**Kick-off: speed-sensing pulley half for scooter belt drives**

Owners of 125 to 150 cc scooters, quads and buggies wear out the half of the front pulley that senses engine speed and changes the belt ratio. We want to sell a replacement variator assembly. It's a cheap product and cost comes first after function. Plan for 100,000 a year.

It sits on the crankshaft and closes the belt groove by itself as the engine speeds up. The rear pulley's spring opens it again. There is no electric or hydraulic supply.

**Fixed by the engine**
- Crankshaft 15 mm, with a 24 mm shoulder. A plain steel sleeve, 23.95 mm outside and 51.5 mm long, is clamped toward that shoulder with about 20 kN.
- The fixed pulley half starts at the sleeve's far end. Its face begins there at 16 mm radius and slopes 14 degrees from the radial plane.
- V-belt 20 mm wide at the top, 10 mm thick, 28 degrees included.
- The crankcase is right behind the shoulder: nothing may reach back past the shoulder's plane.

**Targets**
- The belt's running diameter grows by at least 40 mm from low to high gear.
- Closing force on the belt at 6,000 rpm: at least 650 N over the whole shift, varying by no more than 15%, so that the engine holds a nearly steady speed.
- Carries 10 N m of engine torque, and runs to 8,500 rpm.
- Outside diameter at most 120 mm, mass at most 600 g.
- Parts inside reach 130 °C in hard use, among belt dust. No grease, since it would be thrown onto the belt.
- Lasts 20,000 km without attention.
- A workshop can change the shift speed by swapping small, cheap parts, without machining or adjustment.

Processes and suppliers are open.

---

**What the belt asks for**

Two 14-degree faces closing by s raise the belt's diameter by s / tan 14°. Forty millimetres needs 10.0 mm of stroke. I aim at 11.2 mm, which gives 44.9 mm. On the 51.5 mm sleeve the belt's outer edge then climbs from 27.7 to 50.2 mm radius, so a sheave of 106 mm diameter holds it with about 2 mm of face to spare.

The closing force must come from mass thrown outward. Pivoted flyweights are one way. Three of them sharing 82 g would each pull about 790 N at 8,500 rpm, much of it through a dry hinge pin, and retuning would mean pulling pins. Loose rollers in a wedge between two ramps need no pins and lift out by hand. Plain steel balls of the same mass would be 15 mm across, and at 360 N they'd press on a flat aluminium ramp with about 1,600 MPa and dent it. I take six rollers with plastic treads, 18 by 14 mm, a common trade size, so workshops can buy other weights.

**The wedge**

The movable sheave carries one set of ramps. A plate clamped to the crankshaft carries the other. A flat plate would be simplest, but the roller has only 8.3 mm of radial travel between hub and rim. The sheave's ramp alone would need about 50 degrees for 10 mm of stroke, and each roller would press on it with 510 N at top speed. With the plate sloping 30 degrees as well, that falls to about 360 N. The stroke is 6.4 mm from the sheave's ramp plus 8.3 × tan 30° = 4.8 mm from the plate's.

A roller's pull grows with its radius, from 27.8 mm at idle to 36.2 mm in high gear. With a straight 32.5-degree ramp the thrust would grow by the same 30%. So the sheave's ramp is an arc of 70 mm radius that steepens to 42.4 degrees at the end of the roller's path. Thrust per roller is m ω² r / (tan of sheave slope + tan 30°). With 13.7 g at 6,000 rpm, six rollers give 744 N in low gear and 788 N in high, friction left out.

**Turning the sheave without stopping it sliding**

The sleeve is plain, so torque must go from plate to sheave near the rim. Three cast ribs stand on the sheave, 120 degrees apart, and the plate slides along them. Its hard steel edges would chew the aluminium, so a plastic guide sits in the plate at each rib. Each rib takes 10 N m / (3 × 39.2 mm) = 85 N. In high gear that acts about 21 mm above the rib's foot: 85 × 21 / (11 × 5.9² / 6) = 28 MPa, even without help from the rim.

Rollers spaced evenly at 60 degrees would lie 30 degrees from each rib, and in low gear their ends would run onto the flanks of the raised seats that carry the guides. I set the tracks 37.5 degrees to each side of a rib. They then lie in three pairs, and the inner walls of each pair meet in a V at the hub.

The ribs narrow upward by half a degree per side for casting. The guide's slot, closed to 6.14 mm by its notch, has about 0.34 mm of play in low gear and 0.53 mm in high. All 7.5 mm of the guide stays on the rib.

**The sheave and its bushing**

The sheave is A380 aluminium. It's about half of the unit's mass, and iron, 2.7 times as dense, would break the 600 g limit. At this volume I die cast it along the shaft axis, with tracks and ribs to size, tumble it, then turn it in two chuckings, with cone and bore in the same one so that they run true. Casting asks for draft: 1.5 degrees on free walls, 1 degree in the tracks. Track walls are 1.5 mm thick at the top and about 2 mm at the foot.

The belt pushes on one side only. At 8,500 rpm in high gear the thrust is about 1,580 N. Spread over half a turn at 47 mm radius, it acts 30 mm off centre and tilts the sheave with 47 N m. A 30 mm bushing sees a peak of 6 × 47,000 / (24 × 30²) = 13 MPa; one half as long would see four times that. It is oil-filled sintered steel, since grease is barred, and its bore is never cut, which keeps the pores open. It is ground outside for 0.07 mm of interference and pressed in from the belt side against a shoulder.

The same tilt bends the V between the tracks at every turn. I give the wall roots 1 mm radii and sweep the top of each V into the hub with 4 mm.

**The plate**

Die-cast aluminium would creep under the clamp: 20 kN on 269 mm² is 74 MPa, at up to 130 °C. I use 2.5 mm case-hardening steel, 16MnCr5: drawn, restruck, pierced and trimmed, then tumbled, case hardened and phosphated. Friction at the shoulder carries 20 kN × 0.12 × 10 mm = 24 N m. The 86.5 mm rim reaches past the rollers' last contact at 40.7 mm radius, yet stays 1.3 mm above a ledge at the end of each track. Rollers worn to 17.4 mm let it sink 1.1 mm.

**Rollers and guides**

Each roller is a C10C steel tube with a PA6 shell moulded over it. The tube is cold formed from wire and pierced, and its 7.6 mm bore sets the mass. The shell is skimmed to a true cylinder afterwards. Glass-filled nylon would stand more heat but wear the aluminium ramps, so shells and guides are both unfilled. The guides are moulded along their legs and push into notches 0.06 mm narrower than their grooves. At work the rib stops them from flying out.

None of the 18 pieces is a catalogue part.

**Putting it together**

Press in the bushing. Weigh the rollers into sets and lay them in their tracks, all the same way round, with the full collar toward the wall that drives them. Push the guides onto the plate, turn it over and lower it over the ribs. Sleeve, belt and fixed half follow at the engine.

**Check against the brief**

- Belt diameter growth: met, 44.9 mm against 40 mm.
- Closing force: to be tested. I calculate 744 to 788 N, a 6% spread, but that leaves out friction at the bushing and ribs. Low gear has 94 N to spare, and the guides alone, at a dry friction of about 0.3, take 3 × 85 × 0.3 = 77 N. That leaves 17 N for the bushing, and under the belt's tilt it may well take more. Its share has to be worked out before release; if the force falls short, the cores need a smaller bore.
- Torque of 10 N m: clamp and ribs carry it by calculation; the belt's grip is to be tested.
- 8,500 rpm: to be tested. The neck of each V is the weak spot: I estimate ±94 MPa there against a fatigue limit near 138 MPa. Heat and casting pores lower that limit: they must be worked in, and the walls thickened if needed. The plate's bending must be worked out too, then proved by an overspeed test.
- Diameter: met, 106 mm of 120 mm.
- Mass: met on estimate, about 490 g of 600 g, to be weighed.
- Nothing behind the shoulder: met. In low gear the ribs end 2.9 mm short of that plane, and 1.8 mm with worn rollers.
- 130 °C: missed. PA6 lasts at about 100 °C. Shells and guides need an unfilled nylon 46 before sale, at a higher material price, and the bushing an oil that lasts at 130 °C.
- No grease: met, rollers and guides run dry.
- 20,000 km: to be tested, among belt dust.
- Retuning by small parts: met, the rollers lift out.
- Low cost: not costed. Pieces and tools need quotes at 100,000 a year.

Two points stay open. With the belt off, the sheave can slide 3 mm past its stroke and the rollers can tip out, so the fitter must hold it against the plate. The model has no retainer; it needs one, unless the buyer accepts that handling. And a hot, swollen guide at the tight end of every tolerance has almost no play left in low gear; more slot would rattle in high gear. The slot must be worked out afresh for nylon 46.

design.py (build123d, millimetres) builds the pieces and their assembly, and ends with product, the parts list, where each made piece names the folder of its shop programs. Its other words: bodies: what moves as one, the first standing still; joins: how the copies of a body hold; joints: a tree, each at 0 in the pose drawn; after: joints that move first; holds_by: the pair that keeps a setting, or hand, or load; lifts_off: kept on by its weight, or free to be pulled out; loose: taken away before the rest moves; stops: copies that meet at the end of a range; followers: pushed along until they touch; order: each copy with the way it comes from, and how far; show: about six seconds of the product at work; pushed: stays until it is moved on; part_of: the larger machine; yearly: how many are made in a year; spec: the ratings, loads, sizes and flows of such a product; turn: leaves its place by turning.

FILE: design.py
from math import asin, atan2, cos, degrees, hypot, radians, sin, tan

from build123d import *


# Layout: three guide ribs, with a roller track to each side of each rib
RIBS = (0, 120, 240)
TRACK_ANGLE = 37.5
TRACKS = [rib + side * TRACK_ANGLE for rib in RIBS for side in (-1, 1)]
DRAFT, TRACK_DRAFT, SLIDE_DRAFT = 1.5, 1, 0.5  # on free walls, beside the rollers, on ribs and guides

ROLLER_D, ROLLER_L, ROLLER_EDGE = 18, 14, 0.6
CORE_D, CORE_L, CORE_BORE, CORE_EDGE = 15, 12, 7.6, 0.4  # the bore sets the mass
LIP_D = 13  # the shell is moulded over the core and shrinks tight on it, with a full collar at one end and a lip at the other

# Bushing: its bore closes by 0.03 when it is pressed in, and runs on the engine's 23.95 drive sleeve
BORE_D = 24.05
BUSH_D, BUSH_L, BUSH_GRIP, BUSH_EDGE, BUSH_LAND = 30, 30, 0.07, 0.3, 0.15  # it reaches the belt face; 0.04 of its grip is left at 120 C

# Sheave, heights from the tip of its belt face
SHEAVE_R, STEP_Z, EDGE, CORNER = 53, 19, 0.5, 0.8
RIM_R, RIM_IN_R, RIM_Z = 49.5, 46, 27.5
CONE_R, CONE_ANGLE, FLOOR = 16, 14, 2.6  # belt face for a 28 degree V-belt
HUB_R, HUB_FLAT, HUB_Z, MOUTH_D = 20.3, 18.4, 32.5, 29
SHOULDER_D, SHOULDER_T, LEAD_IN = 26.4, 1.5, 1  # the bushing is pressed in from the belt side
TRACK_W, TRACK_END, WALL, WALL_Z, WALL_KNEE, WALL_FALL, POCKET_NOSE = 14.6, 45.3, 1.75, 21.5, 32.5, 30, 2
TRACK_CORNER, V_ROOT = 1, 4  # radii where the walls join the hub and carry the belt's tilt; a roller's chamfer clears the first
RIB_W, RIB_IN, RIB_OUT, RIB_Z, WEB_Z = 5.4, 35.8, 42, 37, 27
CURVE_R, CURVE_START, ROLLER_Z, TRACK_FLOOR = 70, 32.5, 16, 3  # ramp under a roller: radius, slope and roller height at idle
LEDGE_Z = 16.2  # past the roller's reach the ramp ends in a ledge, which takes the plate's rim only when the rollers are worn out

# Ramp plate, heights from its flat back; its ramps run as pressed and case hardened
PLATE_D, PLATE_T, SHAFT_HOLE = 86.5, 2.5, 15.2  # the hole goes on the 15 mm crankshaft; the rim is trimmed to clear the sheave's ramps
CUP_R, CUP_ANGLE, CUP_FOOT, CUP_LIP = 20.3, 70, 3, 4.5
RAMP_ANGLE, RAMP_R, RAMP_Z, VALLEY = 30, 30.5, 15, 15
SEAT_Z, SEAT_ANGLE, SEAT_W, SEAT_TIP, SEAT_KNEE = 23.5, 62, 24, 19.5, 39
SEAT_NOSE, SEAT_BEND, SEAT_EDGE, SEAT_ROOT = 5, 20, 5.5, 3
NOTCH_R, NOTCH_FOOT, NOTCH_KNEE, NOTCH_W, NOTCH_FLARE, NOTCH_ROUND, TIP_ROUND = 30, 4, 33.5, 11, 13, 4, 2

GUIDE_R, GUIDE_H, GUIDE_SLOT, GUIDE_ROUND = 34.8, 7.5, 6.2, 2  # the slot stays free on the drafted rib at idle, with its legs sprung in, swollen and hot
GUIDE_BACK, GUIDE_KNEE, GUIDE_LEG, GUIDE_NOSE_W, GUIDE_W = 3.6, 4.4, 7.4, 8.2, 16.4
GROOVE_BACK, GROOVE_KNEE, GROOVE_NOSE_W, GROOVE_W, GROOVE_PLAY = 2, 2, 7.6, 11, 0.1
GUIDE_GRIP, MOUTH_ROUND = 0.06, 1  # a thumb pushes it into a plain notch, which springs its legs in by this much; at work the rib traps it there


def slope(angle):
    return tan(radians(angle))


def radius(point):
    return hypot(point.X, point.Y)


def around(angles):
    return Locations([Rot(Z=angle) for angle in angles])


def both_sides(half):
    return [(x, -y) for x, y in half] + half[::-1]


def cone_z(r):
    return (r - CONE_R) * slope(CONE_ANGLE)


# A roller's centre runs on an arc, from the hub's flat (low gear) to the end of its track (high gear)
PATH_R = CURVE_R - ROLLER_D / 2
LOW = Vector(HUB_FLAT + (HUB_Z - ROLLER_Z) * slope(DRAFT) + ROLLER_D / 2, 0, ROLLER_Z)
CURVE = LOW + PATH_R * Vector(-sin(radians(CURVE_START)), 0, cos(radians(CURVE_START)))
REACH = TRACK_END + (CURVE.Z - RIM_Z) * slope(DRAFT) - CURVE.X
CURVE_END = degrees(asin((REACH * cos(radians(DRAFT)) - ROLLER_D / 2) / PATH_R)) - DRAFT
HIGH = CURVE + PATH_R * Vector(sin(radians(CURVE_END)), 0, -cos(radians(CURVE_END)))
TRAVEL = HIGH - LOW
# The plate's stroke from low to high gear comes to 11.2, which lifts the belt by 22.4
PLATE_LOW = LOW.Z + ROLLER_D / 2 / cos(radians(RAMP_ANGLE)) + RAMP_Z + (LOW.X - RAMP_R) * slope(RAMP_ANGLE)
STROKE = TRAVEL.Z + TRAVEL.X * slope(RAMP_ANGLE)
# The bushing's lower end, and its seat as (radius, height) from the belt side to the hub's end
BUSH_Z = HUB_Z - SHOULDER_T - BUSH_L
BUSH_SEAT = [(BUSH_D / 2 + BUSH_EDGE, 0), (BUSH_D / 2, LEAD_IN), (BUSH_D / 2, HUB_Z - SHOULDER_T),
             (SHOULDER_D / 2, HUB_Z - SHOULDER_T), (SHOULDER_D / 2, HUB_Z - EDGE), (MOUTH_D / 2, HUB_Z)]


def make_movable_sheave():
    start, finish = HUB_FLAT - WALL, RIM_IN_R + 1  # tracks and ribs are rooted in hub and rim
    with BuildSketch() as room:  # what a roller runs in, from the side
        with Locations((CURVE.X, CURVE.Z)):
            Circle(CURVE_R)
        Polygon((WALL_KNEE, LEDGE_Z), (finish, LEDGE_Z), (finish, RIM_Z), (WALL_KNEE, RIM_Z), align=None)
        foot = cone_z(TRACK_END) + TRACK_FLOOR
        Polygon((start, cone_z(start) + TRACK_FLOOR), (TRACK_END - (RIM_Z - foot) * slope(DRAFT), foot), (TRACK_END, RIM_Z), (start, RIM_Z),
                align=None, mode=Mode.INTERSECT)
    with BuildPart() as groove:
        extrude(Plane.XZ * room.sketch, TRACK_W / 2, both=True)
        draft(groove.faces().filter_by(Axis.Y), Plane.XY.offset(ROLLER_Z - ROLLER_D / 2), -TRACK_DRAFT)
        split(bisect_by=Plane(Pos(HUB_FLAT, 0, HUB_Z) * Rot(Y=90 - DRAFT)))  # it ends on the hub's flat
        fillet(groove.edges().filter_by(Axis.Y, reverse=True).sort_by(Axis.X)[:2], TRACK_CORNER)
        fillet(groove.edges().filter_by(Axis.Y, reverse=True).filter_by(lambda e: e.center().Z < ROLLER_Z - ROLLER_D / 4), EDGE)
    with BuildPart() as track:  # the curved ramp, and the block for its two walls
        with BuildSketch(Plane.XZ):
            Polygon((start, 0), (finish, 0), (finish, RIM_Z), (start, RIM_Z), align=None)
            add(room.sketch, mode=Mode.SUBTRACT)
            fall = (TRACK_END - WALL_KNEE) * slope(WALL_FALL)
            Polygon((start, 0), (TRACK_END, 0), (TRACK_END, WALL_Z - fall), (WALL_KNEE, WALL_Z), (start, WALL_Z), align=None)
        extrude(amount=TRACK_W / 2 + WALL, both=True)
        draft(track.faces().filter_by(Axis.Y), Plane.XY.offset(WALL_Z), DRAFT)
    with BuildPart() as hub:  # with a flat toward each roller
        with BuildSketch():
            Circle(HUB_R)
            with around(TRACKS), Locations((HUB_FLAT + HUB_R / 2, 0)):
                Rectangle(HUB_R, HUB_R, mode=Mode.SUBTRACT)
        extrude(amount=HUB_Z)
        draft(hub.faces().filter_by(Axis.Z, reverse=True), Plane.XY.offset(HUB_Z), DRAFT)
    with BuildPart() as root:  # the top of the V between two tracks sweeps up into the hub's corner
        with BuildSketch(Plane.XZ), Locations((HUB_R - CORNER, WALL_Z)):
            Rectangle(V_ROOT, V_ROOT, align=Align.MIN)
            with Locations((V_ROOT, V_ROOT)):
                Circle(V_ROOT, mode=Mode.SUBTRACT)
        extrude(amount=WALL, both=True)
    with BuildPart() as rib:  # a post, tied to the rim by a lower web
        with BuildSketch(Plane.XZ):
            Polygon((RIB_IN - RIB_Z * slope(DRAFT), 0), (finish, 0), (finish, WEB_Z), (RIB_OUT + (RIB_Z - WEB_Z) * slope(DRAFT), WEB_Z),
                    (RIB_OUT, RIB_Z), (RIB_IN, RIB_Z), align=None)
        extrude(amount=RIB_W / 2, both=True)
        draft(rib.faces().filter_by(Axis.Y), Plane.XY.offset(RIB_Z), SLIDE_DRAFT)
        fillet(rib.edges().filter_by(lambda e: e.length > RIB_Z), CORNER)
        fillet(rib.edges().group_by(Axis.Z)[-1], EDGE)  # leads the guide on
    with BuildPart() as sheave:
        with BuildSketch(Plane.XZ) as cup:
            floor_r = RIM_IN_R - (RIM_Z - cone_z(RIM_IN_R) - FLOOR) * slope(DRAFT)
            Polygon((0, 0), (SHEAVE_R, 0), (SHEAVE_R, STEP_Z), (RIM_R, STEP_Z), (RIM_R, RIM_Z), (RIM_IN_R, RIM_Z),
                    (floor_r, cone_z(floor_r) + FLOOR), (CONE_R, FLOOR), (0, FLOOR), align=None)
            chamfer(cup.vertices().filter_by(lambda v: (v.X, v.Y) in ((SHEAVE_R, STEP_Z), (RIM_R, RIM_Z))), EDGE)
            fillet(cup.vertices().filter_by(lambda v: (v.X, v.Y) == (RIM_R, STEP_Z)), CORNER)
        revolve()
        with around(TRACKS):
            add(track.part)
        with PolarLocations(0, 3, 60):
            add(root.part)
        with around(TRACKS):
            add(groove.part, mode=Mode.SUBTRACT)
        add(hub.part)
        with around(RIBS):
            add(rib.part)
        with BuildSketch(Plane.XZ):  # belt face and bushing seat
            Polygon((CONE_R, 0), (SHEAVE_R, 0), (SHEAVE_R, cone_z(SHEAVE_R)), align=None)
            Polygon(*BUSH_SEAT, (0, HUB_Z), (0, 0), align=None)
        revolve(mode=Mode.SUBTRACT)
        upright = sheave.edges().filter_by(lambda e: abs((e % 0).Z) > 0.9 and e.length > WALL)
        fillet(upright.filter_by(lambda e: HUB_R + WALL < radius(e @ 0.5) < WALL_KNEE), POCKET_NOSE)  # where two walls meet
        floors = sheave.faces().filter_by(GeomType.CONE).filter_by(lambda f: f.normal_at().Z > 0.9 and f.center().Z < STEP_Z)
        fillet(floors.edges(), CORNER)
        chamfer(sheave.edges().filter_by(lambda e: radius(e @ 0.5) > SHEAVE_R - 0.1).sort_by(Axis.Z)[0], EDGE)  # the edge that the belt passes
    return sheave.part


def plate_form(depth):
    """A sixth of all that lies under the plate's roller side (depth 0) or under its back (depth PLATE_T)."""
    reach, low, high = PLATE_D / 2 + EDGE, -2 * PLATE_T, SEAT_Z + 2 * PLATE_T
    cup_r, floor = CUP_R + depth * slope(CUP_ANGLE / 2), PLATE_T - depth
    with BuildPart() as seat:  # the raised pad that carries a guide
        with BuildSketch(Plane.XY.offset(SEAT_Z - depth)) as plan:
            Polygon((SEAT_TIP, 0), *both_sides([(SEAT_KNEE, SEAT_W / 2), (SEAT_KNEE + SEAT_BEND, SEAT_W / 2)]), align=None)
            fillet(plan.vertices().group_by(Axis.X)[1], SEAT_BEND)
            fillet(plan.vertices().group_by(Axis.X)[0], SEAT_NOSE)
            if depth:
                offset(amount=-depth * slope(SEAT_ANGLE / 2), kind=Kind.INTERSECTION)
        extrude(amount=2 * PLATE_T - SEAT_Z)
        draft(seat.faces().filter_by(Axis.Z, reverse=True), Plane.XY.offset(SEAT_Z - depth), 90 - SEAT_ANGLE)
        fillet(seat.edges().group_by(Axis.Z)[-1].filter_by(Axis.Y, reverse=True), SEAT_EDGE - depth)
    with BuildPart() as bowl:  # the room over two neighbouring ramps
        Box(4 * reach, 4 * reach, 4 * reach)
        for angle in TRACKS[1:3]:
            split(bisect_by=Plane(Rot(Z=angle) * Pos(RAMP_R, 0, RAMP_Z) * Rot(Y=-RAMP_ANGLE)).offset(-depth))
        fillet(bowl.edges().sort_by_distance((0, 0, 0))[0], VALLEY + depth)
    with BuildPart() as form:
        with BuildSketch(Plane.XZ):
            Polygon((SEAT_TIP, low), (reach, low), (reach, high), (SEAT_TIP, high), align=None)
        sector = revolve(revolution_arc=60)
        add(bowl.part, mode=Mode.SUBTRACT)
        add(seat.part & sector)
        fillet(form.edges(Select.NEW).filter_by(lambda e: CUP_R < radius(e @ 0.5) < PLATE_D / 2 and (e @ 0.5).Y > 1), SEAT_ROOT + depth)
        with BuildSketch(Plane.XZ):
            Polygon((0, low), (cup_r, low), (cup_r, floor), (0, floor), align=None)
        revolve(revolution_arc=60)
        with BuildSketch(Plane.XZ):  # the cup that clears the hub
            Polygon((0, floor), (cup_r, floor), (cup_r + high / slope(CUP_ANGLE), floor + high), (0, floor + high), align=None)
        revolve(revolution_arc=60, mode=Mode.SUBTRACT)
        lip = form.edges(Select.NEW).filter_by(lambda e: (e @ 0.5).Z > 2 * PLATE_T and 0.1 < degrees(atan2((e @ 0.5).Y, (e @ 0.5).X)) < 59.9)
        fillet(lip, CUP_LIP - depth)
        fillet(form.edges().filter_by(GeomType.CIRCLE).filter_by(lambda e: abs((e @ 0.5).Z - floor) < 0.1), CUP_FOOT + depth)
    return form.part


def sixfold(sixth):
    with BuildPart() as whole:
        add(sixth)
        mirror(about=Plane.XZ)
        third = whole.part
        for side in (-1, 1):
            mirror(third, about=Plane.XZ.rotated((0, 0, side * 60)))
    return whole.part


def groove_plan(grip=0):
    """The floor of a guide's groove; less the grip, the plate's notch for it."""
    end, side = PLATE_D / 2 - GUIDE_R, (GROOVE_W - grip) / 2
    with BuildSketch() as plan:
        Polygon(*both_sides([(-GROOVE_BACK, (GROOVE_NOSE_W - grip) / 2), (GROOVE_KNEE, side), (end, side + (end - GROOVE_KNEE) * slope(SLIDE_DRAFT))]), align=None)
        fillet(plan.vertices().filter_by_position(Axis.X, -GROOVE_BACK, GROOVE_KNEE), GUIDE_ROUND)
    return plan.sketch


def slot_plan():
    """The slot in a guide that runs on the rib."""
    with BuildSketch() as plan:
        Polygon(*both_sides([(0, GUIDE_SLOT / 2), (GUIDE_LEG, GUIDE_SLOT / 2 + GUIDE_LEG * slope(SLIDE_DRAFT))]), align=None)
        fillet(plan.vertices().group_by(Axis.X)[0], CORNER)
    return plan.sketch


def make_ramp_plate():
    with BuildSketch() as notch:  # clears the V between two tracks
        mouth = NOTCH_W / 2 + (PLATE_D / 2 - NOTCH_KNEE) * slope(NOTCH_FLARE)
        Polygon(*both_sides([(NOTCH_R, NOTCH_FOOT / 2), (NOTCH_KNEE, NOTCH_W / 2), (PLATE_D / 2, mouth)]), align=None)
        fillet(notch.vertices().filter_by_position(Axis.X, NOTCH_R, NOTCH_KNEE), NOTCH_ROUND)
    with BuildSketch() as outline:
        Circle(PLATE_D / 2)
        with PolarLocations(0, 3, 60):
            add(notch.sketch, mode=Mode.SUBTRACT)
        fillet(outline.vertices().filter_by(lambda v: radius(v) > SEAT_KNEE), TIP_ROUND)
        with PolarLocations(GUIDE_R, 3):
            add(groove_plan(GUIDE_GRIP), mode=Mode.SUBTRACT)
        fillet(outline.vertices().group_by(Axis.X)[-1], MOUTH_ROUND)
        Circle(SHAFT_HOLE / 2, mode=Mode.SUBTRACT)
    with BuildPart() as sixth:
        add(plate_form(0))
        extrude(outline.sketch, 2 * SEAT_Z, both=True, mode=Mode.INTERSECT)
        add(plate_form(PLATE_T), mode=Mode.SUBTRACT)
    return sixfold(sixth.part)


def make_slide_guide():
    with BuildPart() as guide:
        with BuildSketch() as plan:
            Polygon(*both_sides([(-GUIDE_BACK, GUIDE_NOSE_W / 2), (GUIDE_KNEE, GUIDE_W / 2),
                                 (GUIDE_LEG, GUIDE_W / 2 + (GUIDE_LEG - GUIDE_KNEE) * slope(DRAFT))]), align=None)
            fillet(plan.vertices().group_by(Axis.X)[0], GUIDE_ROUND)
        extrude(amount=GUIDE_H, both=True)
        with BuildSketch(Plane.XZ):  # it thins toward the nose, to leave its mould
            Polygon(*both_sides([(-GUIDE_LEG, GUIDE_H / 2 - 2 * GUIDE_LEG * slope(SLIDE_DRAFT)), (GUIDE_LEG, GUIDE_H / 2)]), align=None)
        extrude(amount=GUIDE_W, both=True, mode=Mode.INTERSECT)
        with BuildSketch():  # the groove for the plate's edge
            Rectangle(2 * GUIDE_W, 2 * GUIDE_W)
            add(groove_plan(), mode=Mode.SUBTRACT)
        extrude(amount=PLATE_T / 2 + GROOVE_PLAY, both=True, mode=Mode.SUBTRACT)
        extrude(slot_plan(), GUIDE_H, both=True, mode=Mode.SUBTRACT)
    return guide.part


def make_bushing():
    inner, outer = BORE_D / 2, (BUSH_D + BUSH_GRIP) / 2
    with BuildPart() as bushing:
        with BuildSketch(Plane.XZ) as wall:  # each chamfer ends in a land for the punch
            with Locations(((inner + outer) / 2, 0)):
                Rectangle(outer - inner - 2 * BUSH_LAND, BUSH_L)
                chamfer(wall.vertices(), BUSH_EDGE)
                Rectangle(outer - inner, BUSH_L - 2 * BUSH_EDGE)
        revolve()
    return bushing.part


def make_roller_core():
    with BuildPart() as core:
        Cylinder(CORE_D / 2, CORE_L)
        chamfer(core.edges().filter_by(GeomType.CIRCLE), CORE_EDGE)
        Hole(CORE_BORE / 2)
    return core.part


def make_roller_shell():
    core = make_roller_core()
    with BuildPart() as shell:
        Cylinder(ROLLER_D / 2, ROLLER_L)
        chamfer(shell.edges().filter_by(GeomType.CIRCLE), ROLLER_EDGE)
        add(core, mode=Mode.SUBTRACT)
        Hole(CORE_BORE / 2)
        Cylinder(LIP_D / 2, ROLLER_L, align=(Align.CENTER, Align.CENTER, Align.MIN), mode=Mode.SUBTRACT)
    return shell.part


SHEAVE_TURN, PLATE_X, LIFT = -88, 121, 30
SHEAVE_AT = Rot(Z=SHEAVE_TURN)
PLATE_AT = Pos(PLATE_X, 0) * Rot(Z=-180 - SHEAVE_TURN)
ROLLERS_AT = [SHEAVE_AT * Rot(Z=angle) * Pos(LOW) * Rot(X=-90) for angle in TRACKS]
GUIDES_AT = [PLATE_AT * Rot(Z=angle) * Pos(GUIDE_R, 0, SEAT_Z - PLATE_T / 2) for angle in RIBS]

if __name__ == "__main__":
    shell, core, guide = make_roller_shell(), make_roller_core(), make_slide_guide()
    assembly = Compound(children=[
        SHEAVE_AT * make_movable_sheave(),  # Movable sheave-1
        Pos(Z=BUSH_Z + BUSH_L / 2) * make_bushing(),  # Bushing-1
        *[place * shell for place in ROLLERS_AT],  # Roller shell
        *[place * core for place in ROLLERS_AT],  # Roller core
        PLATE_AT * make_ramp_plate(),  # Ramp plate-1
        *[place * guide for place in GUIDES_AT],  # Slide guide
    ])

ROLLERS, GUIDES = dict(enumerate(ROLLERS_AT, 1)), dict(enumerate(GUIDES_AT, 1))
HIGH_GEAR = {f"roller {n}.{way}": end for n in ROLLERS for way, end in (("slide", TRAVEL.length), ("turn", degrees(2 * TRAVEL.length / ROLLER_D)))}
LOW_GEAR = dict.fromkeys(HIGH_GEAR, 0)
CONTACT_R = HIGH.X + ROLLER_D / 2 * sin(radians(RAMP_ANGLE))
CONTACTS = [PLATE_AT * Rot(Z=angle) * Pos(CONTACT_R, 0, RAMP_Z + (CONTACT_R - RAMP_R) * slope(RAMP_ANGLE)) * Rot(Y=-RAMP_ANGLE) for angle in TRACKS]

product = {
    "name": "Scooter variator",
    "yearly": 100000,
    "part_of": "scooter belt transmission",
    "pieces": {
        "Movable sheave": {"folder": "movable_sheave", "material": "aluminium A380", "finish": "#a3a3a0 aluminium"},
        "Bushing": {"folder": "bushing", "material": "sintered steel", "finish": "#6e6e6a steel"},
        "Roller shell": {"folder": "roller_shell", "material": "PA6", "finish": "#b0a474 plastic"},
        "Roller core": {"folder": "roller_core", "material": "cold-heading steel C10C", "finish": "zinc steel"},
        "Ramp plate": {"folder": "ramp_plate", "material": "case-hardening steel 16MnCr5", "finish": "#8a8377 phosphated steel"},
        "Slide guide": {"folder": "slide_guide", "material": "PA6", "finish": "black plastic"},
    },
    "bodies": {
        "sheave": ["Movable sheave-1", "Bushing-1"],
        **{f"roller {n}": [f"Roller shell-{n}", f"Roller core-{n}"] for n in ROLLERS},
        "plate": ["Ramp plate-1", *[f"Slide guide-{n}" for n in GUIDES]],
    },
    "joins": [
        ["Bushing-1", "Movable sheave-1", "press"],
        *[[f"Roller shell-{n}", f"Roller core-{n}", "overmould"] for n in ROLLERS],
        *[[f"Slide guide-{n}", "Ramp plate-1", "press"] for n in GUIDES],
    ],
    "joints": [
        *[{"name": f"roller {n}", "type": "turn-slide", "on": "sheave", "moves": f"roller {n}", "at": ROLLERS[n].position,
           "axis": TRAVEL.normalized().rotate(Axis.Z, SHEAVE_TURN + angle), "about": ROLLERS[n].z_axis.direction,
           "range": {"slide": [0, TRAVEL.length]}, "lifts_off": True, "holds_by": "load"} for n, angle in enumerate(TRACKS, 1)],
        {"name": "plate", "type": "turn-slide", "on": "sheave", "moves": "plate", "at": [PLATE_X / 2, 0, PLATE_LOW / 2],
         "axis": [0, 0, 1], "about": [0, -1, 0], "range": {"slide": [0, LIFT], "turn": [0, 180]}, "after": {"plate.slide": LIFT}, "loose": True},
    ],
    "stops": [{"joint": f"roller {n}.slide", "at": end, "between": [f"Roller shell-{n}", "Movable sheave-1"]} for n in ROLLERS for end in (0, TRAVEL.length)],
    "followers": [{"joint": "plate.slide", "between": ["Ramp plate-1", "Roller shell-1"], "pushed": True}],
    "order": [
        {"put": ["Movable sheave-1"]},
        {"put": ["Bushing-1"], "from": [0, 0, -1], "travel": HUB_Z},
        *[{"group": f"roller {n}", "steps": [{"put": [f"Roller core-{n}"]}, {"put": [f"Roller shell-{n}"], "from": -place.z_axis.direction, "travel": ROLLER_L}]}
          for n, place in ROLLERS.items()],  # the shell is moulded on
        *[{"put": [f"@roller {n}"], "from": [0, 0, 1], "travel": RIB_Z} for n in ROLLERS],
        {"group": "plate", "steps": [{"put": ["Ramp plate-1"]},
                                     *[{"put": [f"Slide guide-{n}"], "from": place.x_axis.direction, "travel": GUIDE_W} for n, place in GUIDES.items()]]},
        {"put": ["@plate"], "from": [0, 0, 1], "travel": RIB_Z},
    ],
    "spec": {
        "mates": [["Bushing-1", "sleeve 24"], ["Ramp plate-1", "shaft 15"]],
        # 10 N m of engine torque on three ribs
        "loads": [*[{"on": f"Slide guide-{n}", "newtons": 85, "way": place.y_axis.direction} for n, place in GUIDES.items()],
                  *[{"on": f"Roller shell-{n}", "newtons": 390, "way": [0, 0, -1], "at": place.position + Vector(0, 0, ROLLER_D / 2)} for n, place in ROLLERS.items()],
                  # In high gear each presses on its ramp of the plate with 300 N
                  *[{"on": "Ramp plate-1", "newtons": 300, "way": -place.z_axis.direction, "at": place.position} for place in CONTACTS]],
    },
    "show": [
        {"move": HIGH_GEAR, "seconds": 0.6},
        {"move": {**LOW_GEAR, "plate.slide": LIFT}, "seconds": 0.6},
        {"move": {"plate.turn": 180}, "seconds": 1},
        {"move": {"plate.slide": 0}, "seconds": 0.7},
        *[{"move": {**HIGH_GEAR, "plate.slide": STROKE}, "seconds": 0.9}, {"move": {**LOW_GEAR, "plate.slide": 0}, "seconds": 0.8}] * 2,
    ],
}
